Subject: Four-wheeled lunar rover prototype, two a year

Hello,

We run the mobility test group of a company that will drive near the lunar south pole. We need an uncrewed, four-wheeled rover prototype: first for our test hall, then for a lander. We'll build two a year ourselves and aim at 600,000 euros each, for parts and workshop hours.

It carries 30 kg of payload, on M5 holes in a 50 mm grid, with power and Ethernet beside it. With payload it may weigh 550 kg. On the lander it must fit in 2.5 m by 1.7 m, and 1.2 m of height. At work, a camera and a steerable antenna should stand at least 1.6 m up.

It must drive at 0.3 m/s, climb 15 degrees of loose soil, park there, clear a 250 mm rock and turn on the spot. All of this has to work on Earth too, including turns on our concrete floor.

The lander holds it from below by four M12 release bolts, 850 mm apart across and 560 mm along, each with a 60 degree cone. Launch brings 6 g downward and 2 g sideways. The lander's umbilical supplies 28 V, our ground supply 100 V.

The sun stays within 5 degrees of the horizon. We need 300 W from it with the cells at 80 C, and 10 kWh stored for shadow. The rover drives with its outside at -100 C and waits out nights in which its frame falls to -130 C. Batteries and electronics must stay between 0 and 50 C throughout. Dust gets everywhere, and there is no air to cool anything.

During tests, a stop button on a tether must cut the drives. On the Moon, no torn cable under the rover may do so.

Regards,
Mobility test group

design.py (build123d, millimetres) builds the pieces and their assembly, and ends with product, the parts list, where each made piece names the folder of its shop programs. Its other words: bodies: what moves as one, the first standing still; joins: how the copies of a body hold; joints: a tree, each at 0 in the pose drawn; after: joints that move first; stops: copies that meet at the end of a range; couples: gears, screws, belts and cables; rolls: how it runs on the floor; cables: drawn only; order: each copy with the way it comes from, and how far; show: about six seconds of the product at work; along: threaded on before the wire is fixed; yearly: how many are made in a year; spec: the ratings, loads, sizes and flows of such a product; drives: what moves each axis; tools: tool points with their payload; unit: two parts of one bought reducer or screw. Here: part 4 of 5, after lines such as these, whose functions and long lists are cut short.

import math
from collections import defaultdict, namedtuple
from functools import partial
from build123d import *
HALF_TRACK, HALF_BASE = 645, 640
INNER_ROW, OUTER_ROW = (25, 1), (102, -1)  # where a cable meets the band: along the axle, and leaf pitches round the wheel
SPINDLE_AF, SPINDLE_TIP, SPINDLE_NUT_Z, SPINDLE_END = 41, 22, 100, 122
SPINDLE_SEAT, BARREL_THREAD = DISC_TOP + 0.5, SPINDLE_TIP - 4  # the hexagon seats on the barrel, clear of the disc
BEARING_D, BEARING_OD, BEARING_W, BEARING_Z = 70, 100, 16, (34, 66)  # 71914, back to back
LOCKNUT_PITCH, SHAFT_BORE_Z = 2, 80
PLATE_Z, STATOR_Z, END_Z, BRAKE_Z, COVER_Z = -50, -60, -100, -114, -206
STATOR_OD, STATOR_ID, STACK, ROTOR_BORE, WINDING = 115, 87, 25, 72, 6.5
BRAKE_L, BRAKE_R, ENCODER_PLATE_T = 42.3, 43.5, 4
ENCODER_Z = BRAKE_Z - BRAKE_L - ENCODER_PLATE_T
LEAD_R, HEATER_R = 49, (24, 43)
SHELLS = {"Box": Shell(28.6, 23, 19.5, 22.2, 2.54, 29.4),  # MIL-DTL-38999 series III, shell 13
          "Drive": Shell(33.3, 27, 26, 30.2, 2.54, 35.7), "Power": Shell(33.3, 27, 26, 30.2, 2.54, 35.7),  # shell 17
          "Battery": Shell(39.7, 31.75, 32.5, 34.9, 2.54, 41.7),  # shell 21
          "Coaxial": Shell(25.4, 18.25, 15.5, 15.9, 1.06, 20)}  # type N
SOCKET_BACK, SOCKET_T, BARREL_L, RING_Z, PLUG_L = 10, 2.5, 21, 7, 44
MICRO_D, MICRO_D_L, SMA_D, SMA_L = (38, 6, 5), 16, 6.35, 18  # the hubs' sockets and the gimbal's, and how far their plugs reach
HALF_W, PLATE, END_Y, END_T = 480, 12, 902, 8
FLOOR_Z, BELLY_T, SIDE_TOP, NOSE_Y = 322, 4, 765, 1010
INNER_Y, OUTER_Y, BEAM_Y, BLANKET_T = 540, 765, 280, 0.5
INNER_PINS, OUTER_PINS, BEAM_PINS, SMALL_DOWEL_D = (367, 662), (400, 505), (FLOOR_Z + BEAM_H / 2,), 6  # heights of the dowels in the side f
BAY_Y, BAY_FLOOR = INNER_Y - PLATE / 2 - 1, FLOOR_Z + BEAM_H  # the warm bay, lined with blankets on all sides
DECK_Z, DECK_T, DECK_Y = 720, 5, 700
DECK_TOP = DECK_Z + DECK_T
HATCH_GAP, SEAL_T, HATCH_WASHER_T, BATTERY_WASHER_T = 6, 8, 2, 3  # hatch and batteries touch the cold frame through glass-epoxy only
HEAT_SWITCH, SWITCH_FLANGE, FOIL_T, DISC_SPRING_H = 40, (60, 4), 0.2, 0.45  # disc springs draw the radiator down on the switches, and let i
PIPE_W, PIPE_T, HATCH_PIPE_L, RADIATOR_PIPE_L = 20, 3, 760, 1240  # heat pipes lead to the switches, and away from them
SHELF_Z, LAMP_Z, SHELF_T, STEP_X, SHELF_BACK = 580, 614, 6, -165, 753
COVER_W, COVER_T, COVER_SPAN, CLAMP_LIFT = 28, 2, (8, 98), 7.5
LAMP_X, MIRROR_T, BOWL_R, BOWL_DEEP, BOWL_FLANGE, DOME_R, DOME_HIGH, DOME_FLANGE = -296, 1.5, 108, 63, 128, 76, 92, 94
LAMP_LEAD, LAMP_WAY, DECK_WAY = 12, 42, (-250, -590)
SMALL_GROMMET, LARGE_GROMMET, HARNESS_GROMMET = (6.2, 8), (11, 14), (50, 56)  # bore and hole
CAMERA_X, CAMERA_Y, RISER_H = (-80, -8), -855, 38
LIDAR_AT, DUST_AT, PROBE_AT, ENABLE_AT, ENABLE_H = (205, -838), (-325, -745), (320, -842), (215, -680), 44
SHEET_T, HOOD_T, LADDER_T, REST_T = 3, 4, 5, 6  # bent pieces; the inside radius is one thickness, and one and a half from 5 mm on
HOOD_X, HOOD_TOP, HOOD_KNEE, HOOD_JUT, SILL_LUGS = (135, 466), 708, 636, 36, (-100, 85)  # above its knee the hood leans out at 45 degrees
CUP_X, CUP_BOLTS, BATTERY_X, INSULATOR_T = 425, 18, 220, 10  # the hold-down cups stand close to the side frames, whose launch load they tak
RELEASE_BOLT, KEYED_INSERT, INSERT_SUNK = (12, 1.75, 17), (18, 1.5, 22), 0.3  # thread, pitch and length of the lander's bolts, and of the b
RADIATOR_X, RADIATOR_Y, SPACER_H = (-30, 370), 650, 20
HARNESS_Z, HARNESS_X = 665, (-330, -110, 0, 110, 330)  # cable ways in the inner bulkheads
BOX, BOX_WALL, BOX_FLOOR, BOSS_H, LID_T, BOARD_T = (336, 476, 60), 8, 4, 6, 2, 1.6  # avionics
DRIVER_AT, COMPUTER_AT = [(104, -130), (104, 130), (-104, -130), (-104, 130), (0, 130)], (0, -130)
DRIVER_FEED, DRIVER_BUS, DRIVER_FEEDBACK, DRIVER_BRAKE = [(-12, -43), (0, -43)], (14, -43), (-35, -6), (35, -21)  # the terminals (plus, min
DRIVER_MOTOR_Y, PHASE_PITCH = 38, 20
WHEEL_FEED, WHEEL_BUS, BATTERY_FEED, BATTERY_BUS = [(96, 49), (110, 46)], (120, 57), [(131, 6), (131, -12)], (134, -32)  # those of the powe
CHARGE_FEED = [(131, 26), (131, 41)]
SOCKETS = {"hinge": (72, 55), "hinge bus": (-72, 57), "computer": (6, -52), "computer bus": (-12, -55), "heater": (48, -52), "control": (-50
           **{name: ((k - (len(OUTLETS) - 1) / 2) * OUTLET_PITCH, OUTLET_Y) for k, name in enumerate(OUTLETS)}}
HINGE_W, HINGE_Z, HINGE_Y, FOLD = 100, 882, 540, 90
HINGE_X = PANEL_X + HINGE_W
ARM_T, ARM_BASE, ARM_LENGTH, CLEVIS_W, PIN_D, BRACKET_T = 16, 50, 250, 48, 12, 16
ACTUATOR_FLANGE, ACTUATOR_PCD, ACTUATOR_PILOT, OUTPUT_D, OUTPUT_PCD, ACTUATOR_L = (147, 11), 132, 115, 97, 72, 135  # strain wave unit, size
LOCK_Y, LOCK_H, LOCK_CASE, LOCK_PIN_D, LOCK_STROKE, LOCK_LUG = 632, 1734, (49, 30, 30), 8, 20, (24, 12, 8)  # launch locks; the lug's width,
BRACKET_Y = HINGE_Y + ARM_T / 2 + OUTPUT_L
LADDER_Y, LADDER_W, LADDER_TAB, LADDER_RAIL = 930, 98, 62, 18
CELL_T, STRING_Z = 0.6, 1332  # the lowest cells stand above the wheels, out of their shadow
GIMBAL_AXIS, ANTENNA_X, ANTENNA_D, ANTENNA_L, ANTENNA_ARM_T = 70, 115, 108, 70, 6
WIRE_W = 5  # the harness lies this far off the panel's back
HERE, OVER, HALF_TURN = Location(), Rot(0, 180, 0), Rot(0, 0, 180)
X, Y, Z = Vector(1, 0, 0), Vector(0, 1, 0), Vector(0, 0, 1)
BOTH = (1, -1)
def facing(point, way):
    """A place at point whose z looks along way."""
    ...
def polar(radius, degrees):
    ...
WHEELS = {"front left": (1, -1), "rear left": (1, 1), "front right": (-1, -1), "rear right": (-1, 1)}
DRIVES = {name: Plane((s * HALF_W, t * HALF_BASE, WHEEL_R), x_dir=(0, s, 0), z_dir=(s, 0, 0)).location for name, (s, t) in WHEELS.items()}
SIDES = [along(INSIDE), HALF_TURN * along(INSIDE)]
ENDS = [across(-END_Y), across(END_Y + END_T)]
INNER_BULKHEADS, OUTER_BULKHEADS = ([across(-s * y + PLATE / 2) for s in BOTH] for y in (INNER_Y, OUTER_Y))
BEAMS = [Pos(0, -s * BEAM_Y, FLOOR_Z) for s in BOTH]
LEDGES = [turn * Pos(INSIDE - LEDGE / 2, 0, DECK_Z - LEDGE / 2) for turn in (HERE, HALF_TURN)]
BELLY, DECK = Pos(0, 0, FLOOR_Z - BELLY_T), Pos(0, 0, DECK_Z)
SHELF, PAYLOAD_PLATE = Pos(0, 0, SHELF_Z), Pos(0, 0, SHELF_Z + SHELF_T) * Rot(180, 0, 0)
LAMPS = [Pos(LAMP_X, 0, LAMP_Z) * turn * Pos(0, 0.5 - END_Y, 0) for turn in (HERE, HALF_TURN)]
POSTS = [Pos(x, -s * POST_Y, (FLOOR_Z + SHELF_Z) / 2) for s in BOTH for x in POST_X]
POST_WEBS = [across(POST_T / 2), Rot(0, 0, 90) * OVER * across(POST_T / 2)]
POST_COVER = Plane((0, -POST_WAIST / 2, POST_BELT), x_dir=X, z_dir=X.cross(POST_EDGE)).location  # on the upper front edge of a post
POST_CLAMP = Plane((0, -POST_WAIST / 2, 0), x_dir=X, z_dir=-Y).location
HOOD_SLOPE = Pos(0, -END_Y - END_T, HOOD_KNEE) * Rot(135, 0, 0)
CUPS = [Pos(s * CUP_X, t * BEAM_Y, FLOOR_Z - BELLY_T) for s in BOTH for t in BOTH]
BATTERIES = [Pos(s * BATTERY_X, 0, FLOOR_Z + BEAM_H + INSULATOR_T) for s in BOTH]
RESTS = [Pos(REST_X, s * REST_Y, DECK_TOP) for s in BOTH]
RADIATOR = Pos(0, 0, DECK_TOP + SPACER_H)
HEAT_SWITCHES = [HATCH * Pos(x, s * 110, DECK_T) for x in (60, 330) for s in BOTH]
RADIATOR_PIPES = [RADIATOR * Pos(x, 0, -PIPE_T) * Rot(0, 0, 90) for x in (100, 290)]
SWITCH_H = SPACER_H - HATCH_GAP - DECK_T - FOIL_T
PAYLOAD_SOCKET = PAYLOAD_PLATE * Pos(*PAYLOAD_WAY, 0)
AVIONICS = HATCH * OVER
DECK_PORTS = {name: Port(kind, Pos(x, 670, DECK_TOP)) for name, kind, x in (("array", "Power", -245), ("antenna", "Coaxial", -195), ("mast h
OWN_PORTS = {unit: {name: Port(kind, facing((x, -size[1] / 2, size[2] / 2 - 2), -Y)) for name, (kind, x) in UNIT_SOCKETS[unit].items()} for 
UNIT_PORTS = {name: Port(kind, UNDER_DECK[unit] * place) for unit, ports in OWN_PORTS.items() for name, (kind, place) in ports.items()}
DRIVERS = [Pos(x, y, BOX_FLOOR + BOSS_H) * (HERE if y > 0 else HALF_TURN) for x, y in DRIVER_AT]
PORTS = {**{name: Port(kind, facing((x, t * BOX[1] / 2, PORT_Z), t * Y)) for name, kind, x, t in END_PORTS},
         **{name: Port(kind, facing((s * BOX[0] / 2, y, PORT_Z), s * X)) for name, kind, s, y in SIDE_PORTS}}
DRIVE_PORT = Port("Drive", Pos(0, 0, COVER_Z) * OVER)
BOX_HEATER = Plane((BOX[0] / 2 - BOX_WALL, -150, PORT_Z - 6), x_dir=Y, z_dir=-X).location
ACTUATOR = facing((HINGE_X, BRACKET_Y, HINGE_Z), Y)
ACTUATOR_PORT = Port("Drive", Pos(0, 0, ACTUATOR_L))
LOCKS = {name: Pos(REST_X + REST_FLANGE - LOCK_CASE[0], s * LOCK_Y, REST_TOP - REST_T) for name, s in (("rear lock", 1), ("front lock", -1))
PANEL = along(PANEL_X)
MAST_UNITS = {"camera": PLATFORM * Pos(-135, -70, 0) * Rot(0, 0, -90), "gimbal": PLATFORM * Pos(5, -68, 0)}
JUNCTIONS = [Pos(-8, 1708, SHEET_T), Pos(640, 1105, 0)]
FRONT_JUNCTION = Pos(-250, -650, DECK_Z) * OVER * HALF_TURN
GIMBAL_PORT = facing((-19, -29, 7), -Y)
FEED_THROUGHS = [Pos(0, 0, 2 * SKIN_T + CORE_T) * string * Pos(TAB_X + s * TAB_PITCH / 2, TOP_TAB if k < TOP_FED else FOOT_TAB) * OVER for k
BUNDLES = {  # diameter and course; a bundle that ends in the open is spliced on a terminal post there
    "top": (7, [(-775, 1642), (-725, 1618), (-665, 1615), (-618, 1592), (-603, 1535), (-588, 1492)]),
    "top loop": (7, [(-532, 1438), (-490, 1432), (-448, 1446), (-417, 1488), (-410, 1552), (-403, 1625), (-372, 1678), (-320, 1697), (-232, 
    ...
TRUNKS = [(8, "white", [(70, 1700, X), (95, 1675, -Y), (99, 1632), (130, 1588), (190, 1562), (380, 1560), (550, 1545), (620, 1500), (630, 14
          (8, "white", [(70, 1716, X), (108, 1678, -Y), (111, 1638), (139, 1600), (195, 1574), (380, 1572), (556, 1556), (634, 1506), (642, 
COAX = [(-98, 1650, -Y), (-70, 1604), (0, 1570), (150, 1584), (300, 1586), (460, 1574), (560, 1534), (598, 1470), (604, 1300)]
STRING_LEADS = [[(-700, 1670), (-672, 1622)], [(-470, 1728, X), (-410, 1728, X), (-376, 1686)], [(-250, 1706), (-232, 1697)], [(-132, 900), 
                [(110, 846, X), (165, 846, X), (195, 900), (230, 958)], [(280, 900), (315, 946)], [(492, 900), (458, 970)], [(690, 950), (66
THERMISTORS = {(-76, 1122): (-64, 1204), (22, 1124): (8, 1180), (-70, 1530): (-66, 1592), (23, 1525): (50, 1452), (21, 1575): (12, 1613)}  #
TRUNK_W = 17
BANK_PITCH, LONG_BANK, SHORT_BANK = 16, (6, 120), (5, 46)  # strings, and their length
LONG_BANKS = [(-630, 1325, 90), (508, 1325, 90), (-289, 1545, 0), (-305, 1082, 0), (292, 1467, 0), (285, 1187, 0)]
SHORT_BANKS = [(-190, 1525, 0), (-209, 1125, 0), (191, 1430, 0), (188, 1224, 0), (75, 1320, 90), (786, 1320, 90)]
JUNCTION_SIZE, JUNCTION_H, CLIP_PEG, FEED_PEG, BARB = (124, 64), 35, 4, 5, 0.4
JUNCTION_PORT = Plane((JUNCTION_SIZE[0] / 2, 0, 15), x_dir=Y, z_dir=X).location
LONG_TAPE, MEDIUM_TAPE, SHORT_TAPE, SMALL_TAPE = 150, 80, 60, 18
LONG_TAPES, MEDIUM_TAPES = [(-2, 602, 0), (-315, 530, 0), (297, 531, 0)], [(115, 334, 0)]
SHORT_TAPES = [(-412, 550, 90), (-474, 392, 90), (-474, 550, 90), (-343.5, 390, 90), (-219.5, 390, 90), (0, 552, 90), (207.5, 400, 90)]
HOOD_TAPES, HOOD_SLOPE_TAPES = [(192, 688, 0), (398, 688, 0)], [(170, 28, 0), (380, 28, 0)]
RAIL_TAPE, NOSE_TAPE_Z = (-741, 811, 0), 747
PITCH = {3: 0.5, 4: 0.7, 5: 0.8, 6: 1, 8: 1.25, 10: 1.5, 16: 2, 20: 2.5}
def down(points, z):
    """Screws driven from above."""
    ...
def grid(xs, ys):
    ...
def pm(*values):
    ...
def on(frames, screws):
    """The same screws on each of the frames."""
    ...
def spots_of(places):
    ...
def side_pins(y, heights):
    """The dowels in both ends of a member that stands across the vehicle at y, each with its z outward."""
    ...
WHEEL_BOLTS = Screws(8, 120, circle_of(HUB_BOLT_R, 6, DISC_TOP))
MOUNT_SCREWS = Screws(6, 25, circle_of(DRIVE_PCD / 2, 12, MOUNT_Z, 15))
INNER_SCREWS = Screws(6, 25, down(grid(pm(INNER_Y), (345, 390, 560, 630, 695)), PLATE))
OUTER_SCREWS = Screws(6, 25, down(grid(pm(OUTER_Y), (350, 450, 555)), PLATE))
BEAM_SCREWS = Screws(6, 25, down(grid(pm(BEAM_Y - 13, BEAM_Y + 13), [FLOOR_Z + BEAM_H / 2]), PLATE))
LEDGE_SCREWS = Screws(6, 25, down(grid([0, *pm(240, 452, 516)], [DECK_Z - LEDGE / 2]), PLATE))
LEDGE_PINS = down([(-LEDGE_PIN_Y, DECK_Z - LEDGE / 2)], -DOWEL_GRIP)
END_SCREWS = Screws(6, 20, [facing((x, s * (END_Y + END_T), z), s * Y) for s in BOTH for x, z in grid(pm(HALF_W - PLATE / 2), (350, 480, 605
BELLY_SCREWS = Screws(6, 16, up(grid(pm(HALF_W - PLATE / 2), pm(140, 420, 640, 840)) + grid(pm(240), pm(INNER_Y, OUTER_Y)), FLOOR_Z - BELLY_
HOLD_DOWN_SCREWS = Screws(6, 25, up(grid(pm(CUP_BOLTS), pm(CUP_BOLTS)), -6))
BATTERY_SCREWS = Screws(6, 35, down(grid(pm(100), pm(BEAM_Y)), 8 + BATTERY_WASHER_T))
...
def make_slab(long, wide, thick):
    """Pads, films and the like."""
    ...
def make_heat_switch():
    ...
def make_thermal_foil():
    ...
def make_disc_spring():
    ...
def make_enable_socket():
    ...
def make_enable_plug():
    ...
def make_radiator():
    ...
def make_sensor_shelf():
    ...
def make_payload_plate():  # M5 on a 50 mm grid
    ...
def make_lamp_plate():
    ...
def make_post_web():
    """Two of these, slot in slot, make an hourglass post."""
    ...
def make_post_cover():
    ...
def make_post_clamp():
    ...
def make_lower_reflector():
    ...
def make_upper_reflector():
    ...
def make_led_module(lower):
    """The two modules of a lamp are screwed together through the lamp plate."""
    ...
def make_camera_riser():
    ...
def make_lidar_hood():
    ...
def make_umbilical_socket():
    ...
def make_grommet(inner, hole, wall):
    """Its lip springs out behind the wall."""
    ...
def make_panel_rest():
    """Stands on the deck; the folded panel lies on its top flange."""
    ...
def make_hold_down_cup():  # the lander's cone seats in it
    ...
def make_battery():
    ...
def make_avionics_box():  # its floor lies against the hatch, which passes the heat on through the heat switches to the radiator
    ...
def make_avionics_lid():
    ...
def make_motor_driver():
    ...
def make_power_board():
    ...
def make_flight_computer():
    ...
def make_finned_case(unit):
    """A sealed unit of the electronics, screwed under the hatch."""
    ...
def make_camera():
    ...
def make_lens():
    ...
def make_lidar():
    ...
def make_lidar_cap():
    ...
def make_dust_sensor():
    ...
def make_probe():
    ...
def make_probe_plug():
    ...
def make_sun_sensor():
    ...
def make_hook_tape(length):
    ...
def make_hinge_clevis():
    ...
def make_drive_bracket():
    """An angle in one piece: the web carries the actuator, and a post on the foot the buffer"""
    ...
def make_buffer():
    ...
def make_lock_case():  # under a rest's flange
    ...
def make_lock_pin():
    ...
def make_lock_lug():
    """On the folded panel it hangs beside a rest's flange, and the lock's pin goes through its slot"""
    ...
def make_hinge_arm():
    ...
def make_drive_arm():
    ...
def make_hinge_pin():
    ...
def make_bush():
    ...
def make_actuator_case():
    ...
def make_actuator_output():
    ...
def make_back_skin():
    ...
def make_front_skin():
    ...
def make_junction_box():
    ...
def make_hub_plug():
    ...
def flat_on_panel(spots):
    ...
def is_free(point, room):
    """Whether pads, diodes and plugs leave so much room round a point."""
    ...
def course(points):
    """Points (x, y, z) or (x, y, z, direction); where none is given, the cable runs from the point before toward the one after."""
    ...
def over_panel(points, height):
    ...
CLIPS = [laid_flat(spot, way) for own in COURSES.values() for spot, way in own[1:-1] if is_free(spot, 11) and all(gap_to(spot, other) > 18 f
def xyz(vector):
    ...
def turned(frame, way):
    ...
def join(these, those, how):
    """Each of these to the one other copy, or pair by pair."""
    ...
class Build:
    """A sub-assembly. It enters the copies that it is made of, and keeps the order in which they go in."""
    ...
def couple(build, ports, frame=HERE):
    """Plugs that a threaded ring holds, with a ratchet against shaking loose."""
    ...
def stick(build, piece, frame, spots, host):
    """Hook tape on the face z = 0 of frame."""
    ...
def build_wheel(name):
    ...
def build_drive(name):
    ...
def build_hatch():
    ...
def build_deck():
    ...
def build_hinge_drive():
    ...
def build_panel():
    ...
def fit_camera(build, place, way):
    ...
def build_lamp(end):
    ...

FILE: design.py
def build_shelf(end):
    shelf, posts = Build(("front shelf", "rear shelf")[end]), POSTS[2 * end:2 * end + 2]
    shelf.put(*(("Sensor shelf", SHELF), ("Payload plate", PAYLOAD_PLATE))[end])
    for number, place in enumerate(posts, 1):
        post = shelf.aside(f"post {number}", place)
        post.put("Post web", POST_WEBS[0])
        web = post.put("Post web", POST_WEBS[1], Z, 270)
        if end == 0:
            post.each("Post cover", [POST_COVER], 10)
            post.screw(on([POST_COVER], POST_COVER_SCREWS))
        if place is POSTS[1]:
            join(post.each("Post clamp", [POST_CLAMP], 10), web, "glue")
        shelf.fit(post, -Z, 20)
    shelf.screw(on(posts, POST_TOP_SCREWS))
    if end == 0:
        shelf.put("Camera riser", CAMERAS, Z, 20)
        for place in CAMERAS:
            fit_camera(shelf, place, Z)
        shelf.screw(on(CAMERAS, CAMERA_SCREWS))
        shelf.step(shelf.enter("Lidar", LIDAR) + shelf.enter("Lidar cap", LIDAR * Pos(0, 0, 50)), Z, 20)
        shelf.screw(on([LIDAR], LIDAR_SCREWS))
    else:
        shelf.put("Umbilical socket", PAYLOAD_SOCKET, Z, 20)
        shelf.put("Panel nut", PAYLOAD_SOCKET * Pos(0, 0, SHELF_T), -Z, 12)
    return shelf


def build_rover():
    rover = Build("rover")
    sides, members = rover.put("Side frame", SIDES[0]), defaultdict(list)
    for piece, frames, y, heights, dowel in (("Inner bulkhead", INNER_BULKHEADS, INNER_Y, INNER_PINS, "Dowel 6x24"), ("Outer bulkhead", OUTER_BULKHEADS, OUTER_Y, OUTER_PINS, "Dowel 6x24"),
                                             ("Cross beam", BEAMS, BEAM_Y, BEAM_PINS, "Dowel 8x20")):
        for frame, s, end in zip(frames, BOTH, ("front", "rear")):
            member = rover.aside(f"{end} {piece.lower()}")
            members[piece] += member.put(piece, frame)
            join(member.each(dowel, side_pins(-s * y, heights), 15), members[piece][-1:], "press")
            if piece == "Cross beam":
                member.put("Hold-down insert", [Pos(x, -s * y, FLOOR_Z + INSERT_SUNK) for x in pm(CUP_X)], -Z, 30)
            rover.fit(member, -X, 20)
    for frame, bulkhead, s in zip(INNER_BULKHEADS, members["Inner bulkhead"], BOTH):
        join(rover.put("End blanket", frame * Pos(0, 0, -BLANKET_T if s > 0 else PLATE), s * Y, 20), [bulkhead], "glue")
        join(rover.each("Harness grommet", [frame * Pos(x, HARNESS_Z, PLATE) for x in HARNESS_X], 20), [bulkhead], "snap")
    sides += rover.put("Side frame", SIDES[1], -X, 20)
    for frame, side, s in zip(SIDES, sides, BOTH):
        join(rover.put("Side blanket", frame * Pos(0, 0, -BLANKET_T), -s * X, 20), [side], "glue")
        for t in BOTH:
            stick(rover, "Small hook tape", Plane((s * (HALF_W - PLATE / 2), t * NOSE_Y, NOSE_TAPE_Z), x_dir=Z, z_dir=t * Y).location, [(0, 0, 0)], [side])
    join(members["Cross beam"], rover.put("Floor blanket", Pos(0, 0, BAY_FLOOR), Z, 440), "glue")
    for frame, side, s, name in zip(LEDGES, SIDES, BOTH, ("left", "right")):
        member = rover.aside(f"{name} ledge")
        ledge = member.put("Deck ledge", frame)
        join(member.each("Dowel 8x20", [side * place for place in LEDGE_PINS], 15), ledge, "press")
        rover.fit(member, -s * X, 20)
    for screws in (INNER_SCREWS, OUTER_SCREWS, BEAM_SCREWS, LEDGE_SCREWS):
        rover.screw(on(SIDES, screws))
    rover.put("Belly plate", BELLY, -Z, 20)
    rover.screw(BELLY_SCREWS)
    rover.put("Hold-down cup", CUPS, -Z, 20)
    rover.screw(on(CUPS, HOLD_DOWN_SCREWS))
    rover.put("Umbilical socket", UMBILICAL, -Z, 20)
    rover.put("Panel nut", UMBILICAL * Pos(0, 0, BELLY_T), Z, 12)
    rover.step(rover.enter("Helium probe", PROBE) + rover.enter("Helium probe plug", PROBE * Pos(-30, -30, 92)), Z, 460)
    rover.screw(on([PROBE], PROBE_SCREWS))
    for name, frame in DRIVES.items():
        outward = Vector(turned(frame, Z))
        rover.fit(build_drive(name), outward, 240)
        rover.screw(on([frame], MOUNT_SCREWS))
        couple(rover, [DRIVE_PORT], frame)
    for end in (0, 1):
        rover.fit(build_shelf(end), Z, 460)
    rover.screw(SHELF_SCREWS)
    rover.screw(on(POSTS, POST_FOOT_SCREWS))
    for end in (0, 1):
        rover.fit(build_lamp(end), Z, 230)
    rover.screw(LAMP_PLATE_SCREWS)
    ends = [rover.put("End frame", frame, -s * Y, 130) for frame, s in zip(ENDS, BOTH)]
    rover.screw(END_SCREWS)
    hood = rover.put("Lidar hood", HERE, -Y, 130)
    rover.screw(HOOD_SCREWS)
    for piece, spots in (("Long hook tape", LONG_TAPES), ("Medium hook tape", MEDIUM_TAPES), ("Short hook tape", SHORT_TAPES)):
        stick(rover, piece, ENDS[0] * Pos(0, 0, END_T), spots, ends[0])
    stick(rover, "Medium hook tape", ENDS[0] * Pos(0, 0, END_T + HOOD_JUT + HOOD_T), HOOD_TAPES, hood)
    stick(rover, "Short hook tape", HOOD_SLOPE * Pos(0, 0, HOOD_T), HOOD_SLOPE_TAPES, hood)
    rover.fit(build_deck(), Z, 130)
    rover.screw(DECK_SCREWS)
    rover.fit(build_hinge_drive(), Z, 60)
    rover.screw(BRACKET_SCREWS)
    couple(rover, [ACTUATOR_PORT], ACTUATOR)
    battery_screws = on(BATTERIES, BATTERY_SCREWS)
    rover.put("Battery spacer", down(spots_of(battery_screws.places), BAY_FLOOR), Z, 440)
    rover.put("Battery", BATTERIES, Z, 440)
    rover.put("Battery washer", [place * Pos(0, 0, -BATTERY_WASHER_T) for place in battery_screws.places], Z, 10)
    rover.screw(battery_screws)
    rover.put("Hatch spacer", down(spots_of(HATCH_SCREWS.places), DECK_TOP), Z, 15)
    rover.fit(build_hatch(), Z, 130)
    rover.put("Hatch washer", [place * Pos(0, 0, -HATCH_WASHER_T) for place in HATCH_SCREWS.places], Z, 10)
    rover.screw(HATCH_SCREWS)
    rover.put("Long spacer", [place * Pos(0, 0, -SHEET_T - SPACER_H) for place in RADIATOR_SCREWS.places], Z, 50)
    rover.put("Thermal foil", [place * Pos(0, 0, SWITCH_H) for place in HEAT_SWITCHES], Z, 10)
    radiator = rover.aside("radiator")
    sheet = radiator.put("Radiator", RADIATOR)
    join(radiator.put("Radiator heat pipe", RADIATOR_PIPES, -Z, 10), sheet, "glue")
    rover.fit(radiator, Z, 50)
    switch_screws = on(HEAT_SWITCHES, SWITCH_SCREWS)
    rover.put("Disc spring", [place * Pos(0, 0, -DISC_SPRING_H) for place in switch_screws.places], Z, 10)
    rover.screw(switch_screws)
    rover.screw(RADIATOR_SCREWS)
    rover.put("Panel rest", RESTS, Z, 50)
    rover.screw(on(RESTS, REST_SCREWS))
    for name, place in LOCKS.items():
        rover.step(rover.enter("Lock case", place) + rover.enter("Lock pin", place * facing((LOCK_CASE[0], 0, -LOCK_CASE[2] / 2), X), name), -Z, 20)
    rover.screw(on(LOCKS.values(), LOCK_SCREWS))
    rover.fit(build_panel(), Z, 220)
    rover.put("Hinge pin", facing((HINGE_X, -HINGE_Y - CLEVIS_W / 2, HINGE_Z), -Y), -Y, CLEVIS_W + 25)
    shoulder = facing((HINGE_X, -HINGE_Y + CLEVIS_W / 2 + 0.2, HINGE_Z), Y)
    rover.put("Hinge washer", shoulder, Y, 20)
    rover.put("Hinge nut", shoulder * Pos(0, 0, 2), Y, 20)
    join(rover.each("Dowel 6x24", OUTPUT_PINS, 30, "panel"), ["Drive arm-1"], "press")
    rover.screw(on([ACTUATOR], OUTPUT_SCREWS), "panel")
    couple(rover, DECK_PORTS.values())
    for name, frame in DRIVES.items():
        wheel = build_wheel(name)
        rover.fit(wheel, Vector(turned(frame, Z)), 120)
        rover.screw(on([wheel.frame], WHEEL_BOLTS), wheel.body)
    return rover


ORDER = build_rover().steps

# ================================================================ cables
CABLES = []


def lay(points, frame=HERE, body="chassis"):
    return [[body, xyz((frame * Pos(spot)).position), turned(frame, way)] for spot, way in course(points)]


def cable(diameter, colour, *stretches):
    CABLES.append({"d": diameter, "finish": f"{colour} plastic", "through": [point for stretch in stretches for point in stretch]})


def on_panel(points):
    return lay(points, PANEL, "panel")


def in_box(spot):
    """A socket on one of the boards."""
    return Vector(*spot, BOX_FLOOR + BOSS_H + BOARD_T)


def to_port(diameter, colour, start, name):
    """Inside the avionics box, from a board to a socket in the wall."""
    end, out = (PORTS[name].place * Pos(0, 0, -SOCKET_BACK)).position, Vector(turned(PORTS[name].place, Z))
    rise, ahead = end.Z - start.Z, end - out * 30
    way = Vector(ahead.X - start.X, ahead.Y - start.Y)
    level = [(*(start + way.normalized() * rise + Z * rise), way.normalized())] if way.length > 2 * rise else []
    cable(diameter, colour, lay([(*start, Z), *level, (*end, out)], AVIONICS))


def board_to_board(diameter, colour, start, end):
    cable(diameter, colour, lay([(*start, Z), (*((start + end) / 2 + Z * 24), (end - start).normalized()), (*end, -Z)], AVIONICS))


def from_plug(name):
    return lay([(0, 0, PLUG_L, Z)], AVIONICS * PORTS[name].place)


def into_plug(port, frame=HERE):
    return lay([(0, 0, PLUG_L, -Z)], frame * port.place)


def under_deck(name):
    return lay([(0, 0, -SOCKET_BACK, -Z)], DECK_PORTS[name].place)


def through_bulkhead(x, t, z=HARNESS_Z):
    return lay([(x, t * (INNER_Y - 20), z, t * Y), (x, t * (INNER_Y + 20), z, t * Y)])


def service_loop(start, x, t, z=HARNESS_Z):
    """Hangs between hatch and bulkhead, at the front (t = -1) or the rear: the hatch lifts 200 before its plugs are pulled."""
    return lay([(start, t * 308, 655, -Z), (start, t * 315, 540, -Z), ((start + x) / 2, t * 380, 475), (x, t * 445, 540, Z), (x, t * 455, z - 55, Z)]) + through_bulkhead(x, t, z)


def coiled(first, last, radius, z):
    """A drive's lead, from its socket out to a slack turn behind the encoder, between two angles."""
    start = [(*polar(5, first), COVER_Z + SOCKET_BACK, Z), (*polar(radius / 2, first), z, Vector(polar(1, first))), (*polar(0.86 * radius, first + 14), z, Vector(polar(1, first + 63)))]
    return start + [(*polar(radius, angle), z, Vector(polar(1, angle + 90))) for angle in range(first + 37, last - 20, 45)]


def lay_drive_cables():
    for name, (s, t) in WHEELS.items():
        frame, x, high, low = DRIVES[name], s * HARNESS_X[3], COVER_Z + 25, COVER_Z + 17
        cable(8, "white", from_plug(name), service_loop(x, x, t), lay([(x, t * 630, 590, -Z), (s * 150, t * HALF_BASE, 482)]), into_plug(DRIVE_PORT, frame))
        cable(5, "black", lay([*coiled(180, 360, 44, high), (LEAD_R, 0, high + 28, Z), (LEAD_R, 0, STATOR_Z - STACK - WINDING, Z)], frame))
        cable(2, "red", lay([*coiled(0, 180, 48, low), (-51, 0, high + 8, Z), (-51, 0, -153, Z), (-BRAKE_R, 0, -145, X)], frame))
        cable(2, "grey", lay([*coiled(90, 270, 34, low), (0, -30, ENCODER_Z - 10, Z)], frame))
        cable(2, "red", lay([*coiled(270, 450, 42, low), (0, LEAD_R, high + 8, Z), (0, LEAD_R, END_Z, Z), (0, HEATER_R[1] - 1, END_Z + 6.3, -Y)], frame))
    for place, name in zip(DRIVERS, ("front right", "rear right", "front left", "rear left", "hinge")):
        for colour, socket in (("grey", DRIVER_FEEDBACK), ("red", DRIVER_BRAKE), *[("black", (x, DRIVER_MOTOR_Y)) for x in (0, *pm(PHASE_PITCH))]):
            to_port(3, colour, (place * Pos(*socket, BOARD_T)).position, name)
        s, t = (math.copysign(1, value) for value in spots_of([place])[0])
        sources = (SOCKETS["hinge"], SOCKETS["hinge"], SOCKETS["hinge bus"]) if name == "hinge" else [(s * x, t * y) for x, y in (*WHEEL_FEED, WHEEL_BUS)]
        for diameter, colour, source, socket in zip((3, 3, 2.5), ("red", "black", "grey"), sources, (*DRIVER_FEED, DRIVER_BUS)):  # supply, and the bus with the stop line
            board_to_board(diameter, colour, in_box(source), (place * Pos(*socket, BOARD_T)).position)


def lay_box_cables():
    x, y = COMPUTER_AT
    for name, across_edge in (("computer", 14), ("computer bus", 0), ("control", -14), ("read-back", -26)):
        board_to_board(3, "grey", in_box(SOCKETS[name]), in_box((x + across_edge, y + 44)))
    for name in ("payload computer", "payload plate", "rear lamp", "front hub", "mast hub", "radio"):
        to_port(3, "red", in_box(SOCKETS[name]), name)
    for name, port in (("lock", "locks"), ("unlock", "locks"), ("flight bridge", "enable")):
        to_port(3, "red", in_box(SOCKETS[name]), port)
    for name, spot in (("radio", (34, -10)), ("mast hub", (34, 20)), ("payload computer", (-34, -10)), ("payload plate", (-34, 20)), ("front hub", (0, -44))):  # Ethernet
        to_port(4, "blue", in_box((x + spot[0], y + spot[1])), name)
    for colour, spot in zip(("red", "black"), CHARGE_FEED):
        to_port(3, colour, in_box(spot), "regulator")
    for s, side in zip(BOTH, ("right", "left")):
        for colour, (across_board, along_board) in zip(("red", "black"), BATTERY_FEED):
            to_port(7, colour, in_box((s * across_board, along_board)), f"{side} battery")
        to_port(3, "grey", in_box((s * BATTERY_BUS[0], BATTERY_BUS[1])), f"{side} battery bus")
    heater = (BOX_HEATER * Pos(45, 0, 0.3)).position
    cable(2, "red", lay([(*in_box(SOCKETS["heater"]), Z), (75, -68, heater.Z + 6, X), (*heater, X)], AVIONICS))


def lay_supply_cables():
    top = BATTERIES[0].position.Z + 214
    for s, side in zip(BOTH, ("left", "right")):  # each with a service loop over its pack
        y = PORTS[f"{side} battery"].place.position.Y
        cable(12, "orange", from_plug(f"{side} battery"), lay([(s * 250, y, 655, -Z), (s * 250, y + 38, 617, Y), (s * 250, 250, 617, Y), (s * 197, 303, 617, -s * X), (s * 144, 250, 617, -Y),
                                                               (s * 144, 188, 613, -Y), (s * 182, 150, 609, s * X), (s * BATTERY_X, 150, top, -Z)]))
        y = PORTS[f"{side} battery bus"].place.position.Y
        cable(6, "grey", from_plug(f"{side} battery bus"), lay([(s * 236, y, 664, -Z), (s * 236, y - 36, 628, -Y), (s * 236, -255, 625, -Y), (s * 196, -292, 622, -s * X), (s * 156, -255, 620, Y),
                                                                (s * 175, -180, 612), (s * BATTERY_X, -150, top, -Z)]))
        cable(3, "orange", lay([(*ENABLE_AT, DECK_Z - 3, -Z), (270, -625, 665)]), lay([(HARNESS_X[4], -INNER_Y - 20, HARNESS_Z - 12, Y), (HARNESS_X[4], 20 - INNER_Y, HARNESS_Z - 12, Y),
                                                                                      (s * 300, -400, 600), (s * 290, -190, 590), (s * (BATTERY_X + 15), -150, top - 7, -s * X)]))  # to each pack's contactor
    cable(4, "orange", from_plug("enable"), service_loop(55, HARNESS_X[3], -1, HARNESS_Z + 13), lay([(165, -635, 678), (*ENABLE_AT, DECK_Z - 3, Z)]))  # the flight bridge
    cable(6, "white", from_plug("payload computer"), lay([(234, -112, 695, -Y), (234, -178, 697, -Y), (264, -208, 698, X)]), into_plug(UNIT_PORTS["computer"]))
    cable(6, "white", from_plug("radio"), lay([(-268, -14, 706, -X)]), into_plug(UNIT_PORTS["radio"]))
    cable(8, "orange", from_plug("regulator"), lay([(-267, 8, 701, -X)]), into_plug(UNIT_PORTS["bus"]))
    cable(6, "white", from_plug("payload plate"), lay([(238, 10, 664, -Z), (268, 60, 622, Y), (270, 300, 618, Y), (200, 390, 490), (20, 450, 560, Z)]), through_bulkhead(0, 1, HARNESS_Z - 12),
          lay([(40, 660, 600), (75, 745, 532, Y), (75, 770, 532, Y)]), lay([(0, 0, 12, -Z)], PAYLOAD_SOCKET))
    for place, t in zip(LOCKS.values(), BOTH):
        x, y, z = (place * Pos(24, 0, -LOCK_CASE[2])).position
        cable(4, "white", from_plug("locks"), lay([(234, 60, 664, -Z), (280, 60 + t * 50, 640, t * Y), (300, t * 290, 630, t * Y), (320, t * 380, 490, t * Y), (HARNESS_X[4], t * 455, 600, Z)]),
              through_bulkhead(HARNESS_X[4], t), lay([(400, t * 690, 680), (x, t * (DECK_Y + 14), DECK_TOP, Z), (x, y, z, Z)]))
    end = BRACKET_Y + ACTUATOR_L + PLUG_L
    cable(6, "white", from_plug("hinge"), service_loop(0, HARNESS_X[0], 1, HARNESS_Z - 12),
          lay([(-370, 700, 655, Y), (HINGE_X, end + 24, 725, Z), (HINGE_X, end + 24, HINGE_Z - 24, Z)]), into_plug(ACTUATOR_PORT, ACTUATOR))


def lay_hinge_cables():
    """Three loops from the panel to their plugs on the deck, and the cables from those sockets into the bay."""
    start, middle, high = JUNCTIONS[1].position.X + JUNCTION_SIZE[0] / 2 + MICRO_D_L, JUNCTIONS[1].position.Y, JUNCTION_PORT.position.Z
    over_hinge = lambda w: [(785, 1050, w + 25), (805, 965, w + 55, -Y)]
    cable(8, "white", on_panel([(start, middle - 8, high, X), *over_hinge(10)]), into_plug(DECK_PORTS["array"]))
    cable(7, "white", on_panel([(start, middle + 8, high, X), *over_hinge(34)]), into_plug(DECK_PORTS["mast hub"]))
    cable(7, "blue", lay([(0, 0, SMA_L, Z)], PANEL * MAST_UNITS["gimbal"] * GIMBAL_PORT, "panel"),
          on_panel([(-44, 1748, 148, Vector(-0.8, -0.6)), (-86, 1704, 80), *over_panel(COAX, TRUNK_W), (608, 1190, 32), (640, 1120, 50), *over_hinge(22)]), into_plug(DECK_PORTS["antenna"]))
    z = HARNESS_Z + 12
    inward = lambda x: lay([(x, INNER_Y + 20, z, -Y), (x, INNER_Y - 20, z, -Y), (x, 455, 600, -Z)])
    cable(8, "white", under_deck("array"), lay([(-285, 635, z, Vector(-0.7, -0.7))]), inward(HARNESS_X[0] - 8),
          lay([(-360, 385, 520, -Y), (-385, 300, 610), (-385, 200, 636, -Y), (-385, 36, 637, -Y), (-385, 3, 670, Z)]), into_plug(UNIT_PORTS["array"]))
    cable(7, "blue", under_deck("antenna"), lay([(-255, 630, z - 10, Vector(-0.8, -0.6))]), inward(HARNESS_X[0] + 8),
          lay([(-330, 385, 520, -Y), (-355, 300, 610), (-362, 200, 642, -Y), (-362, 60, 652, -Y)]), into_plug(UNIT_PORTS["antenna"]))
    cable(7, "white", under_deck("mast hub"), lay([(-135, 632, z, Vector(0.3, -0.95))]), inward(HARNESS_X[1]), lay([(-85, 385, 480, -Y), (-55, 315, 560, Z), (-55, 308, 655, Z)]), into_plug(PORTS["mast hub"], AVIONICS))


def lay_sensor_cables():
    x, y, z = FRONT_JUNCTION.position
    front, bottom = y - 32, z - 38
    cable(8, "white", from_plug("front hub"), service_loop(0, 0, -1), lay([(-80, -645, 692, -X)]), lay([(0, 0, MICRO_D_L, -Z)], FRONT_JUNCTION * JUNCTION_PORT))
    lamp = [(0, 92, SHELF_T + LAMP_LEAD, -Y), (0, 66, SHELF_T + LAMP_LEAD, -Y), (9, 34, SHELF_T + 5, -Y)]
    cable(6, "white", lay([(x, front, 700, -Y), (-255, -760, 650)]), lay(lamp, LAMPS[0]))
    cable(6, "white", from_plug("rear lamp"), service_loop(55, 0, 1, HARNESS_Z + 10), lay([(-200, 690, 650, Vector(-0.8, 0.6, 0))]), lay(lamp, LAMPS[1]))
    for frame in LAMPS:
        cable(2, "red", lay([(0, 34, SHELF_T + 7, Y), (0, LAMP_WAY - 1, SHELF_T, -Z), (0, LAMP_WAY - 1, 0, -Z), (0, 34, -7, -Y)], frame))
    for k, camera_x in enumerate(CAMERA_X):
        cable(5, "white", lay([(x + 25 + 12 * k, front, 700, -Y), (camera_x - 65, -745, 675), (camera_x, CAMERA_Y + 40, 660, -Y)]))
    cable(4, "white", lay([(x - 25, y, bottom, -Z), (DUST_AT[0], DUST_AT[1] + 32, 645, -Y)]))
    cable(5, "black", lay([(x + 62, y - 20, 691, X), (100, -690, 640), (LIDAR_AT[0], -745, 597, -Y), (LIDAR_AT[0], LIDAR_AT[1] + 56, 595, -Y)]))
    cable(6, "white", lay([(x + 20, y - 10, bottom, -Z), (-215, -690, 560), (-200, -765, 525, -Y), (-150, -798, 535, X), (-60, -825, 530), (-10, -872, 490)]), lay([(-28, 0, CLAMP_LIFT, X), (28, 0, CLAMP_LIFT, X)], POSTS[1] * POST_CLAMP),
          lay([(170, -872, 432), (PROBE_AT[0] - 80, -850, 400, X)]))
    cable(3, "white", lay([(LIDAR_AT[0] - 56, LIDAR_AT[1], 595, -X), (124, -862, 630), (118, -900, 650, -Y), (116, -918, 625, -Z), (116, -918, 590, -Z), (145, -895, 515), (200, -880, 445), (PROBE_AT[0] - 80, -870, 405, X)]))
    cable(5, "#6b3a24", lay([(PROBE_AT[0] - 60, PROBE_AT[1] - 30, FLOOR_Z + 106, Z), (290, -870, 485), (350, -835, 518), (330, -765, 525, Y), (180, -690, 600), (-60, -630, 680, -X), (x + 62, y + 20, 691, -X)]))
    socket_x, socket_y, socket_z = UMBILICAL.position
    to_umbilical = lambda side: lay([(130, -710, 490 + 2 * side), (205 + side, -765, 450, -Y), (200 + side, -838, 400), (socket_x, socket_y + side, 340, -Z),
                                     (socket_x, socket_y + side, socket_z + 12, -Z)])
    cable(5, "white", lay([(x + 20, y + 10, bottom, -Z), (-120, -680, 560)]), to_umbilical(-2.6))
    cable(5, "orange", lay([(0, 0, PLUG_L, Z)], UNIT_PORTS["umbilical"].place), lay([(-340, -60, 655, -Y), (-340, -280, 630, -Y), (-335, -380, 490, -Y), (HARNESS_X[0], -455, 600, Z)]),
          through_bulkhead(HARNESS_X[0], -1), lay([(-290, -610, 620), (-120, -665, 550)]), to_umbilical(2.6))  # power from the ground or the lander
    coil = [(-215 + polar(52, a)[0], -625 + polar(52, a)[1], DECK_TOP + 26 - a / 60, Vector(polar(1, a + 90))) for a in range(-90, 451, 90)]
    cable(3, "#a5592a", lay([(-119, -660, DECK_TOP + 12, -X), (-180, -620, DECK_TOP + 30), (-260, -600, DECK_TOP + 32), (-275, -660, DECK_TOP + 28), *coil, (*DECK_WAY, DECK_TOP + 4, -Z), (*DECK_WAY, DECK_TOP - 8, -Z), (x, y + 32, 700, -Y)]))


def lay_panel_cables():
    for diameter, points in BUNDLES.values():
        cable(diameter, "white", on_panel(over_panel(points, WIRE_W)))
    for diameter, colour, points in TRUNKS:
        cable(diameter, colour, on_panel(over_panel(points, TRUNK_W)))
    cable(5, "blue", on_panel([(675, 1137, TRUNK_W, Y), (700, 1235, 14), (780, 1262, 14), (880, 1262, 35), (LADDER_Y - 10, 1255, LADDER_W / 2, X), (LADDER_Y + 14, 1279, LADDER_W / 2, Y), (LADDER_Y + 14, 1295, LADDER_W / 2, Y)]))
    for start, x in (((-135, 1795, 104), -38), ((12, 1768, 102), 8)):  # camera and gimbal
        cable(6, "white", on_panel([(*start, Z), ((start[0] + x) / 2, start[1] - 28, 134, -Y), (x, 1712, 90, -Z), (x, 1708, SHEET_T + 38, -Z)]))
    back = ANTENNA_L / 2
    cable(4, "blue", lay([(70, back + ANTENNA_ARM_T, GIMBAL_AXIS, Y), (88, back + 20, GIMBAL_AXIS + 16), (105, back, GIMBAL_AXIS + 34, -Y)], PANEL * MAST_UNITS["gimbal"], "antenna"))  # from the rotary joints
    for k, pin in enumerate(FEED_THROUGHS):
        way = [(p[0] + 2 * (k % 2), p[1] + 2 * (k % 2), *p[2:]) for p in STRING_LEADS[k // 2]]
        start = pin.position + Y * math.copysign(5, STRING_Z - pin.position.Y)
        cable(1.6, ("red", "black")[k % 2], on_panel(over_panel([(start.X, start.Y), *way], WIRE_W)))
    for (x, y), end in THERMISTORS.items():
        cable(1.6, "white", on_panel(over_panel([(x, y + math.copysign(6, end[1] - y)), end], 2)))
    for spots, (strings, length) in ((LONG_BANKS, LONG_BANK), (SHORT_BANKS, SHORT_BANK)):  # from the diodes into the nearest bundle
        for frame in flat_on_panel(spots):
            for s, k in grid(BOTH, range(0, strings, 2)):
                start = (frame * Pos((k + (s > 0) * (1 - strings % 2) - (strings - 1) / 2) * BANK_PITCH, s * (length / 2 + 1), 1.2)).position
                out = Vector(turned(frame, s * Y))
                clip = min(CLIPS, key=lambda place: (place.position - start - out * 45).length)
                way = Vector(turned(clip, X))
                way *= math.copysign(1, way.dot(clip.position - start))
                end = clip.position - way * 5 + Z * 1.2
                if (end - start).dot(out) > 18 and (end - start).dot(way) > 15 and all(is_free(start + out * 12 + (end - start - out * 12) * n / 8, 8) for n in range(9)):
                    cable(1.6, "white", on_panel([(*start, out), (*end, way)]))


lay_drive_cables()
lay_box_cables()
lay_supply_cables()
lay_hinge_cables()
lay_sensor_cables()
lay_panel_cables()

# ================================================================ pieces
AL, AL_HARD, AL_SHEET, STAINLESS, STRIP = "aluminium 6061-T6", "aluminium 7075-T6", "aluminium 5052-H32", "stainless steel 303", "stainless steel 304"
SPRING, SHAFT_STEEL, TITANIUM = "stainless spring steel 301", "stainless steel 420", "titanium grade 2"  # the last two shrink in the cold as the bearings do
OLIVE, GOLD, BRIGHT, STEEL, BLANKET = "#b5b08a anodised aluminium", "#a8955a anodised aluminium", "aluminium", "stainless steel", "#6e4a1c plastic"
GEAR, MOTOR = "strain wave reducer, cup component set 40, 100 to 1, 265 N m", "frameless torque motor 115 x 25, bore 72, 28 V, 4.3 N m, Hall sensors and thermistor"
BRAKE, ENCODER = "spring-applied brake 4 N m, 24 V, bore 14, 87 x 42.3, flange", "through-bore magnetic encoder, 32 mm ring and counterbored read head, 12800 steps"
GEARMOTOR = "geared brushless actuator 28 V, 137 N m, strain wave reducer of size 32 with crossed roller bearing, brake, Hall sensors, output potentiometer and two end switches"
GIMBAL = "antenna gimbal actuator 28 V 10 W, two axes of 2 N m, with worm gears, drivers, encoders and X-band rotary joints"
LOCK = "launch lock actuator 28 V 10 W, 8 mm pin, 20 mm stroke, 200 N, self-locking screw and end switches"
CARBON = "carbon fibre laminate sheet 0.5 mm, cut to size"
CAMERA, SCANNER, HELIUM_PROBE = "navigation camera 28 V 3 W with lens", "mapping lidar 28 V 18 W", "helium-3 instrument 28 V 12 W"
CAST_SILICONE = "two-part phenyl silicone for -115 C, with primer, cast in place"
OUTPUT_BEARING = "stainless angular contact ball bearing 71914, 70 x 100 x 16, matched for light preload"
SEAL = "spring-loaded PTFE lip seal 80 x 100 x 10 in a stainless case"
CELLS = "string of 26 triple-junction solar cells, each with cover glass and bypass diode, 62 V 0.85 A"
POLES = {"Box": "MIL-DTL-38999 III shell 13, 22 poles of 5 A", "Drive": "MIL-DTL-38999 III shell 17, 4 poles of 23 A and 16 of 5 A", "Power": "MIL-DTL-38999 III shell 17, 6 poles of 23 A",
         "Battery": "MIL-DTL-38999 III shell 21, 4 poles of 46 A", "Coaxial": "coaxial, type N, 50 ohms"}


def made(make, material, finish, **more):
    return make, {"folder": make.__name__.removeprefix("make_"), "material": material, "finish": finish, **more}


def bought(make, name, finish=None, material=None, grams=None, **more):
    return make, {"bought": name, **{key: value for key, value in (("finish", finish), ("material", material), ("grams", grams)) if value}, **more}


def grommet(size, wall):
    return bought(partial(make_grommet, *size, wall), f"silicone grommet for a {size[1]} mm hole in a {wall} mm wall", "grey rubber", "silicone")


def insulator(kind, inner, outer, height):
    return bought(partial(make_ring, inner, outer, height), f"glass-epoxy {kind} {inner} x {outer} x {height}", "#b9c48f plastic", "FR4", round(0.00145 * (outer**2 - inner**2) * height, 1))


def spoke(row, hand, where):
    return bought(partial(make_spoke_cable, row, hand), f"stainless wire rope 1.5 mm, 7 x 19, swaged head and M3 stud with ball nipple, eyelet and lock nut, {where}", STEEL, STRIP, 5, flexible=True)


def thread(size, pitch, start, end, male=False):
    return {"male": male, "d": size, "pitch": pitch, "from": xyz(start), "to": xyz(end)}


def tapped(screws, grip):
    """The threads of a bought unit; grip is what the screws pass before they reach it."""
    pitch = PITCH[screws.size]
    return [thread(screws.size, pitch, *[(place * Pos(0, 0, -depth)).position for depth in (grip, screws.length + 2 * pitch)]) for place in screws.places]


def couplings(*ports, male=True):
    return [thread(SHELLS[kind].barrel, SHELLS[kind].lead, *[(place * Pos(0, 0, z)).position for z in ((SOCKET_T, BARREL_L) if male else (RING_Z, BARREL_L + 1))], male) for kind, place in ports]


def connector(kind, socket_grams, plug_grams):
    return {f"{kind} socket": bought(partial(make_socket, kind), f"socket with square flange, {POLES[kind]}, crimp contacts", "nickel", "aluminium", socket_grams, threads=couplings((kind, HERE))),
            f"{kind} plug": bought(partial(make_plug, kind), f"plug with self-locking ring and strain relief, {POLES[kind]}", "nickel", "aluminium", plug_grams, threads=couplings((kind, HERE), male=False))}


def unit(name, description, grams):
    return bought(partial(make_finned_case, name), description, "black paint", "aluminium", grams, threads=tapped(UNIT_SCREWS, DECK_T) + couplings(*OWN_PORTS[name].values()))


def heat_pipe(length):
    return bought(partial(make_slab, length, PIPE_W, PIPE_T), f"flat aluminium heat pipe {PIPE_W} x {PIPE_T} x {length}, 80 W, bears freezing", BRIGHT, "aluminium", round(0.085 * length))


PIECES = {
    "Spring ring": made(make_spring_ring, AL, BRIGHT),
    "Leaf spring": made(make_leaf_spring, SPRING, STEEL),
    "Rim drum": made(make_rim_drum, AL_SHEET, BRIGHT),
    "Drum shim": bought(make_drum_shim, "two-part epoxy resin, liquid shim, cast in place", "#8c8f94 plastic", "epoxy resin", 35),
    "Stop ring": made(make_stop_ring, AL_SHEET, BRIGHT),
    "Wheel disc": made(make_wheel_disc, AL_HARD, BRIGHT),
    "Hub barrel": made(make_hub_barrel, AL_HARD, BRIGHT, threads=[thread(20, 2.5, (0, 0, BARREL_THREAD), (0, 0, SPINDLE_SEAT))]),
    "Hub spindle": made(make_hub_spindle, STAINLESS, STEEL, threads=[thread(20, 2.5, (0, 0, SPINDLE_TIP), (0, 0, SPINDLE_SEAT - 6), True)]),
    "Spindle nut": bought(partial(make_nut, 16, 24, 14.8), "ISO4032 M16, thread lock", STEEL),
    "Anchor hoop": made(make_anchor_hoop, SPRING, "blackened steel"),
    "Inner shear layer": bought(make_inner_shear_layer, CAST_SILICONE, "#6b6147 rubber", "silicone", 1160),
    "Second hoop": made(make_second_hoop, SPRING, STEEL),
    "Middle shear layer": bought(make_middle_shear_layer, CAST_SILICONE, "#6b6147 rubber", "silicone", 1180),
    "Third hoop": made(make_third_hoop, SPRING, STEEL),
    "Outer shear layer": bought(make_outer_shear_layer, CAST_SILICONE, "#6b6147 rubber", "silicone", 1190),
    "Outer hoop": made(make_outer_hoop, SPRING, STEEL),
    "Tread": made(make_tread, "silicone", "#e6d596 rubber", grade="phenyl silicone (PVMQ) for -115 C"),
    "Inner spoke cable": spoke(INNER_ROW, 1, "inner row, outboard"),
    "Inner spoke cable, inboard": spoke(INNER_ROW, -1, "inner row, inboard"),
    "Outer spoke cable": spoke(OUTER_ROW, 1, "outer row, outboard"),
    "Outer spoke cable, inboard": spoke(OUTER_ROW, -1, "outer row, inboard"),

    "Output housing": made(make_output_housing, TITANIUM, "titanium"),
    "Drive isolator": made(make_drive_isolator, "phenolic laminate", "brown plastic"),
    "Output shaft": made(make_output_shaft, SHAFT_STEEL, STEEL),
    "Bearing spacer": made(make_bearing_spacer, SHAFT_STEEL, STEEL),
    "Labyrinth ring": made(make_labyrinth_ring, SHAFT_STEEL, STEEL),
    "Clamp ring": made(make_clamp_ring, STAINLESS, STEEL),
    "Gear plate": made(make_gear_plate, TITANIUM, "titanium"),
    "Motor housing": made(make_motor_housing, AL, BRIGHT),
    "End plate": made(make_end_plate, AL, BRIGHT),
    "Motor shaft": made(make_motor_shaft, SHAFT_STEEL, STEEL),
    "Encoder plate": made(make_encoder_plate, AL, BRIGHT),
    "Drive cover": made(make_drive_cover, AL, BRIGHT),
    "Circular spline": bought(make_circular_spline, GEAR, "steel", "steel", 850),
    "Flexspline": bought(make_flexspline, GEAR, "steel", "steel", 340),
    "Wave generator": bought(make_wave_generator, GEAR, "steel", "steel", 510),
    "Motor stator": bought(make_stator, MOTOR, "steel", "steel", 549),
    "Motor windings": bought(make_windings, MOTOR, "copper", "copper", 370),
    "Motor rotor": bought(make_rotor, MOTOR, "steel", "steel", 367),
    "Brake body": bought(make_brake_body, BRAKE, "blackened steel", "steel", 1083),
    "Brake disc": bought(make_brake_disc, BRAKE, "steel", "steel", 80),
    "Encoder ring": bought(make_encoder_ring, ENCODER, "steel", "steel", 55, threads=[thread(3, 0.5, (0, 6, 14), (0, 11, 14))]),
    "Encoder reader": bought(make_encoder_reader, ENCODER, "black plastic", "aluminium", 15),
    "Bearing 71914 inner ring": bought(partial(make_bearing_ring, BEARING_D / 2, 40.5, BEARING_W), OUTPUT_BEARING, "steel", "steel", 140),
    "Bearing 71914 outer ring": bought(partial(make_outer_ring, 40.5, 44.5, BEARING_OD / 2, BEARING_W), OUTPUT_BEARING, "steel", "steel", 200),
    "Bearing 6004 inner ring": bought(partial(make_bearing_ring, 10, 13.5, 12), "BEARING 6004"),
    "Bearing 6004 outer ring": bought(partial(make_outer_ring, 13.5, 18, 21, 12), "BEARING 6004"),
    "Locknut": bought(make_locknut, "locknut KM14, M70 x 2, thread lock", "steel", "steel", 230, threads=[thread(BEARING_D, LOCKNUT_PITCH, (0, 0, 0), (0, 0, 12))]),
    "Seal case": bought(make_seal_case, SEAL, STEEL, "stainless steel 430", 75),
    "Shaft seal": bought(make_shaft_seal, SEAL, "black plastic", "PTFE", 13),
    "Circlip": bought(make_circlip, "bore circlip DIN 472 100 x 3, groove 103.5 x 3.15, stainless", STEEL, "spring steel", 43, flexible=True),
    "Wave washer": bought(make_wave_washer, "wave washer 35 x 41 x 0.4, free height 3", "steel", "spring steel", 1.2, flexible=True),
    "End washer": bought(partial(make_ring, 5.3, 20, 1.5), "washer 5.3 x 20 x 1.5", STEEL, STRIP, 3.4),
    "Key": bought(make_key, "parallel key DIN 6885 A 5 x 5 x 16", "steel", "steel", 3),
    "Dowel 6x16": bought(partial(make_dowel, 6, 16), "ISO2338 6x16"),
    "Dowel 6x24": bought(partial(make_dowel, 6, 24), "ISO2338 6x24"),
    "Dowel 8x20": bought(partial(make_dowel, 8, 20), "ISO2338 8x20"),
    "Dowel 8x30": bought(partial(make_dowel, 8, 30), "ISO2338 8x30"),
    "Set screw": bought(make_set_screw, "ISO4026 M3x5, thread lock"),
    "Gear heater": bought(make_gear_heater, "polyimide film heater 28 V 40 W with thermostat and thermal fuse", "#b8651b plastic", "polyimide", 6),
    **connector("Drive", 35, 55),

    "Side frame": made(make_side_frame, AL, OLIVE),
    "End frame": made(make_end_frame, AL, OLIVE),
    "Outer bulkhead": made(make_outer_bulkhead, AL, GOLD),
    "Inner bulkhead": made(make_inner_bulkhead, AL, GOLD),
    "End blanket": made(make_end_blanket, "PET", BLANKET),
    "Side blanket": made(make_side_blanket, "PET", BLANKET),
    "Floor blanket": made(make_floor_blanket, "PET", BLANKET),
    "Roof blanket": made(make_roof_blanket, "PET", BLANKET),
    "Hatch blanket": made(make_hatch_blanket, "PET", BLANKET),
    "Cross beam": made(make_cross_beam, AL, BRIGHT),
    "Deck ledge": made(make_deck_ledge, AL, BRIGHT),
    "Belly plate": made(make_belly_plate, AL, OLIVE),
    "Deck": made(make_deck, AL, OLIVE),
    "Hatch": made(make_hatch, AL, OLIVE),
    "Hatch seal": made(make_hatch_seal, "foam", "#9a9ca3 foam"),
    "Hatch spacer": insulator("spacer", 4.3, 8, HATCH_GAP),

    "Hatch washer": insulator("washer", 4.3, 9, HATCH_WASHER_T),
    "Handle": bought(make_handle, "bow handle 120, screwed from the front, 1000 N", BRIGHT, "aluminium", 75),
    "Heat switch": bought(make_heat_switch, "paraffin heat switch 40 x 40 with tapped flange, shuts at 15 C, 2.5 W/K shut and 0.03 open", BRIGHT, "aluminium", 38,
                          threads=[thread(4, PITCH[4], (x, y, SWITCH_H), (x, y, SWITCH_H - SWITCH_FLANGE[1])) for x, y in SWITCH_HOLES]),
    "Thermal foil": bought(make_thermal_foil, "graphite foil thermal pad 40 x 60 x 0.2", "#3a3b3d paint", "graphite", 0.6),
    "Disc spring": bought(make_disc_spring, "disc spring DIN 2093 A, 8 x 4.2 x 0.4, 210 N, stainless", STEEL, "spring steel", 0.11, flexible=True),
    "Hatch heat pipe": heat_pipe(HATCH_PIPE_L),
    "Radiator heat pipe": heat_pipe(RADIATOR_PIPE_L),
    "Enable socket": bought(make_enable_socket, "battery enable socket, 6 poles, with rubber boot", "white paint", "aluminium", 90, threads=tapped(SUN_SCREWS, DECK_T)),
    "Enable plug": bought(make_enable_plug, "battery enable plug for flight, 6 poles, three bridges, keyed, push-pull", "#c8481c plastic", "PBT", 25),
    "Radiator": made(make_radiator, AL, "#a9c6d6 paint"),
    "Long spacer": insulator("spacer", 5.3, 15, SPACER_H),
    "Sensor shelf": made(make_sensor_shelf, AL, OLIVE),
    "Payload plate": made(make_payload_plate, AL, OLIVE),
    "Lamp plate": made(make_lamp_plate, AL, OLIVE),
    "Post web": made(make_post_web, AL, BRIGHT),
    "Post cover": made(make_post_cover, AL, BRIGHT),
    "Post clamp": bought(make_post_clamp, "bonded double clamp for a 6 mm cable", STEEL, STRIP, 14),
    "Lower reflector": made(make_lower_reflector, "aluminium 1050-H14", "polished aluminium"),
    "Upper reflector": made(make_upper_reflector, "aluminium 1050-H14", "polished aluminium"),
    "Upper LED module": bought(partial(make_led_module, False), "LED module 28 V 12 W, plain holes", "white plastic", "aluminium", 18),
    "Lower LED module": bought(partial(make_led_module, True), "LED module 28 V 12 W, tapped", "white plastic", "aluminium", 18, threads=[thread(3, 0.5, (x, 22, 0), (x, 22, 8)) for x in pm(13)]),
    "Camera riser": made(make_camera_riser, AL, BRIGHT),
    "Lidar hood": made(make_lidar_hood, AL_SHEET, OLIVE),
    "Umbilical socket": bought(make_umbilical_socket, "umbilical socket, 12 poles of 5 A, 125 V, panel mount M16 x 1.5", "white plastic", "aluminium", 30, threads=[thread(16, 1.5, (0, 0, 1), (0, 0, 12), True)]),
    "Panel nut": bought(partial(make_nut, 16, 20, 4), "panel nut M16 x 1.5", "nickel", "brass", 5, threads=[thread(16, 1.5, (0, 0, 0), (0, 0, 4))]),
    "Reflector grommet": grommet(SMALL_GROMMET, MIRROR_T),
    "Lamp plate grommet": grommet(SMALL_GROMMET, SHELF_T),
    "Deck grommet": grommet(LARGE_GROMMET, DECK_T),
    "Harness grommet": grommet(HARNESS_GROMMET, PLATE),
    "Panel rest": made(make_panel_rest, AL_SHEET, GOLD),
    "Hold-down cup": made(make_hold_down_cup, AL_HARD, "dark grey anodised aluminium"),
    "Hold-down insert": bought(make_hold_down_insert, "key-locking thread insert M12 in M18 x 1.5, closed end, 22 long", STEEL, STAINLESS, 27,
                               threads=[thread(*size[:2], (0, 0, 0), (0, 0, size[2]), male) for size, male in ((KEYED_INSERT, True), (RELEASE_BOLT, False))]),
    "Battery spacer": insulator("spacer", 6.6, 20, INSULATOR_T),
    "Battery washer": insulator("washer", 6.6, 16, BATTERY_WASHER_T),
    "Battery": bought(make_battery, "lithium-ion pack 28.8 V 210 Ah with protection, fuse, contactor, heater, thermistor, slotted flange and two lifting eyes", "#8a8d8f paint", "aluminium", 52000),
    "Avionics box": made(make_avionics_box, AL, BRIGHT),
    "Avionics lid": made(make_avionics_lid, AL, BRIGHT),
    **connector("Box", 20, 35),
    **connector("Power", 35, 55),
    **connector("Battery", 70, 100),
    **connector("Coaxial", 25, 30),
    "Box heater": bought(partial(make_slab, 100, 30, 0.3), "polyimide film heater 28 V 40 W with thermostat and thermal fuse, 100 x 30", "#b8651b plastic", "polyimide", 4),
    "Gap pad": bought(partial(make_slab, 76, 20, BOSS_H + 1), "thermal gap pad 76 x 20 x 7, 3 W/mK", "#8a93a0 rubber", "silicone", 30),
    "Motor driver": made(make_motor_driver, "FR4", "green"),
    "Power board": made(make_power_board, "FR4", "green"),
    "Flight computer": bought(make_flight_computer, "flight computer 28 V 10 W with inertial unit, watchdog, CAN, five Ethernet ports and 28 V inputs and outputs", "green plastic", "FR4", 180),
    "Payload computer": unit("Payload computer", "fanless payload computer 28 V 40 W, Ethernet", 3600),
    "Charge regulator": unit("Charge regulator", "buck-boost charge regulator for 8 lithium-ion cells, out 15 A constant current to 33.6 V constant voltage, "
                             "two fused inputs with diodes, 24 to 110 V 10 A: solar with power point tracking, and umbilical", 1900),
    "Radio": unit("Radio", "X-band transceiver 28 V 35 W, Ethernet, coaxial socket for the antenna", 1400),
    "Junction box": bought(make_junction_box, "sealed junction box with terminals and a micro-D socket, 124 x 64 x 38", BRIGHT, "aluminium", 260),
    "Sensor hub": bought(make_junction_box, "sealed sensor hub 28 V 3 W, 124 x 64 x 38: Ethernet switch, 5 V converter, and a switched, current-limited outlet for each load", BRIGHT, "aluminium", 330),
    "Hub plug": bought(make_hub_plug, "micro-D plug, 37 poles of 3 A, with backshell and spring latch", "nickel", "aluminium", 14),
    "Camera": bought(make_camera, CAMERA, "white paint", "aluminium", 520, threads=tapped(CAMERA_SCREWS, RISER_H + SHELF_T)),
    "Camera lens": bought(make_lens, CAMERA, "black plastic", "aluminium", 25),
    "Lidar": bought(make_lidar, SCANNER, "black paint", "aluminium", 780, threads=tapped(LIDAR_SCREWS, SHELF_T)),
    "Lidar cap": bought(make_lidar_cap, SCANNER, "white paint", "aluminium", 90),
    "Dust sensor": bought(make_dust_sensor, "dust sensor 28 V 2 W", BRIGHT, "aluminium", 450, threads=tapped(DUST_SCREWS, SHELF_T)),
    "Helium probe": bought(make_probe, HELIUM_PROBE, "black paint", "aluminium", 2300, threads=tapped(PROBE_SCREWS, BELLY_T)),
    "Helium probe plug": bought(make_probe_plug, HELIUM_PROBE, "#1f7fd0 plastic", "PBT", 25),
    "Sun sensor": bought(make_sun_sensor, "sun sensor 5 V 0.2 W", BRIGHT, "aluminium", 110, threads=tapped(SUN_SCREWS, DECK_T)),
    "Long hook tape": bought(partial(make_hook_tape, LONG_TAPE), "self-adhesive hook tape 16 x 150", "#dfe3e8 plastic", "PA6", 1),
    "Medium hook tape": bought(partial(make_hook_tape, MEDIUM_TAPE), "self-adhesive hook tape 16 x 80", "#dfe3e8 plastic", "PA6", 0.5),
    "Short hook tape": bought(partial(make_hook_tape, SHORT_TAPE), "self-adhesive hook tape 11 x 60", "#dfe3e8 plastic", "PA6", 0.4),
    "Small hook tape": bought(partial(make_hook_tape, SMALL_TAPE), "self-adhesive hook tape 11 x 18", "#dfe3e8 plastic", "PA6", 0.1),

    "Hinge clevis": made(make_hinge_clevis, AL_HARD, BRIGHT),
    "Drive bracket": made(make_drive_bracket, AL_HARD, BRIGHT),
    "Buffer": made(make_buffer, "silicone", "#8c2f1c rubber"),
    "Lock case": bought(make_lock_case, LOCK, BRIGHT, "aluminium", 150, threads=tapped(LOCK_SCREWS, REST_T)),
    "Lock pin": bought(make_lock_pin, LOCK, STEEL, "steel", 18),
    "Lock lug": made(make_lock_lug, AL_HARD, BRIGHT),
    "Hinge arm": made(make_hinge_arm, AL_HARD, BRIGHT),
    "Drive arm": made(make_drive_arm, AL_HARD, BRIGHT),
    "Hinge pin": made(make_hinge_pin, STAINLESS, STEEL),
    "Hinge washer": bought(partial(make_ring, 10.5, 20, 2), "ISO7089 M10", STEEL),
    "Hinge nut": bought(partial(make_nut, 10, 16, 8.4, 3), "ISO7040 M10", STEEL),
    "Hinge bush": bought(make_bush, "dry flanged bush 12 x 14 x 7, PTFE-lined bronze", "bronze", "bronze", 3),
    "Hinge actuator case": bought(make_actuator_case, GEARMOTOR, BRIGHT, "steel", 4900, threads=couplings(ACTUATOR_PORT)),
    "Hinge actuator output": bought(make_actuator_output, GEARMOTOR, STEEL, "steel", 1100, threads=tapped(OUTPUT_SCREWS, ARM_T)),

    "Back skin": bought(make_back_skin, CARBON, "#1c1a19 plastic", "carbon fibre", 1250),
    "Front skin": bought(make_front_skin, f"{CARBON}, faced with polyimide film", "#c9a23c plastic", "carbon fibre", 1360),
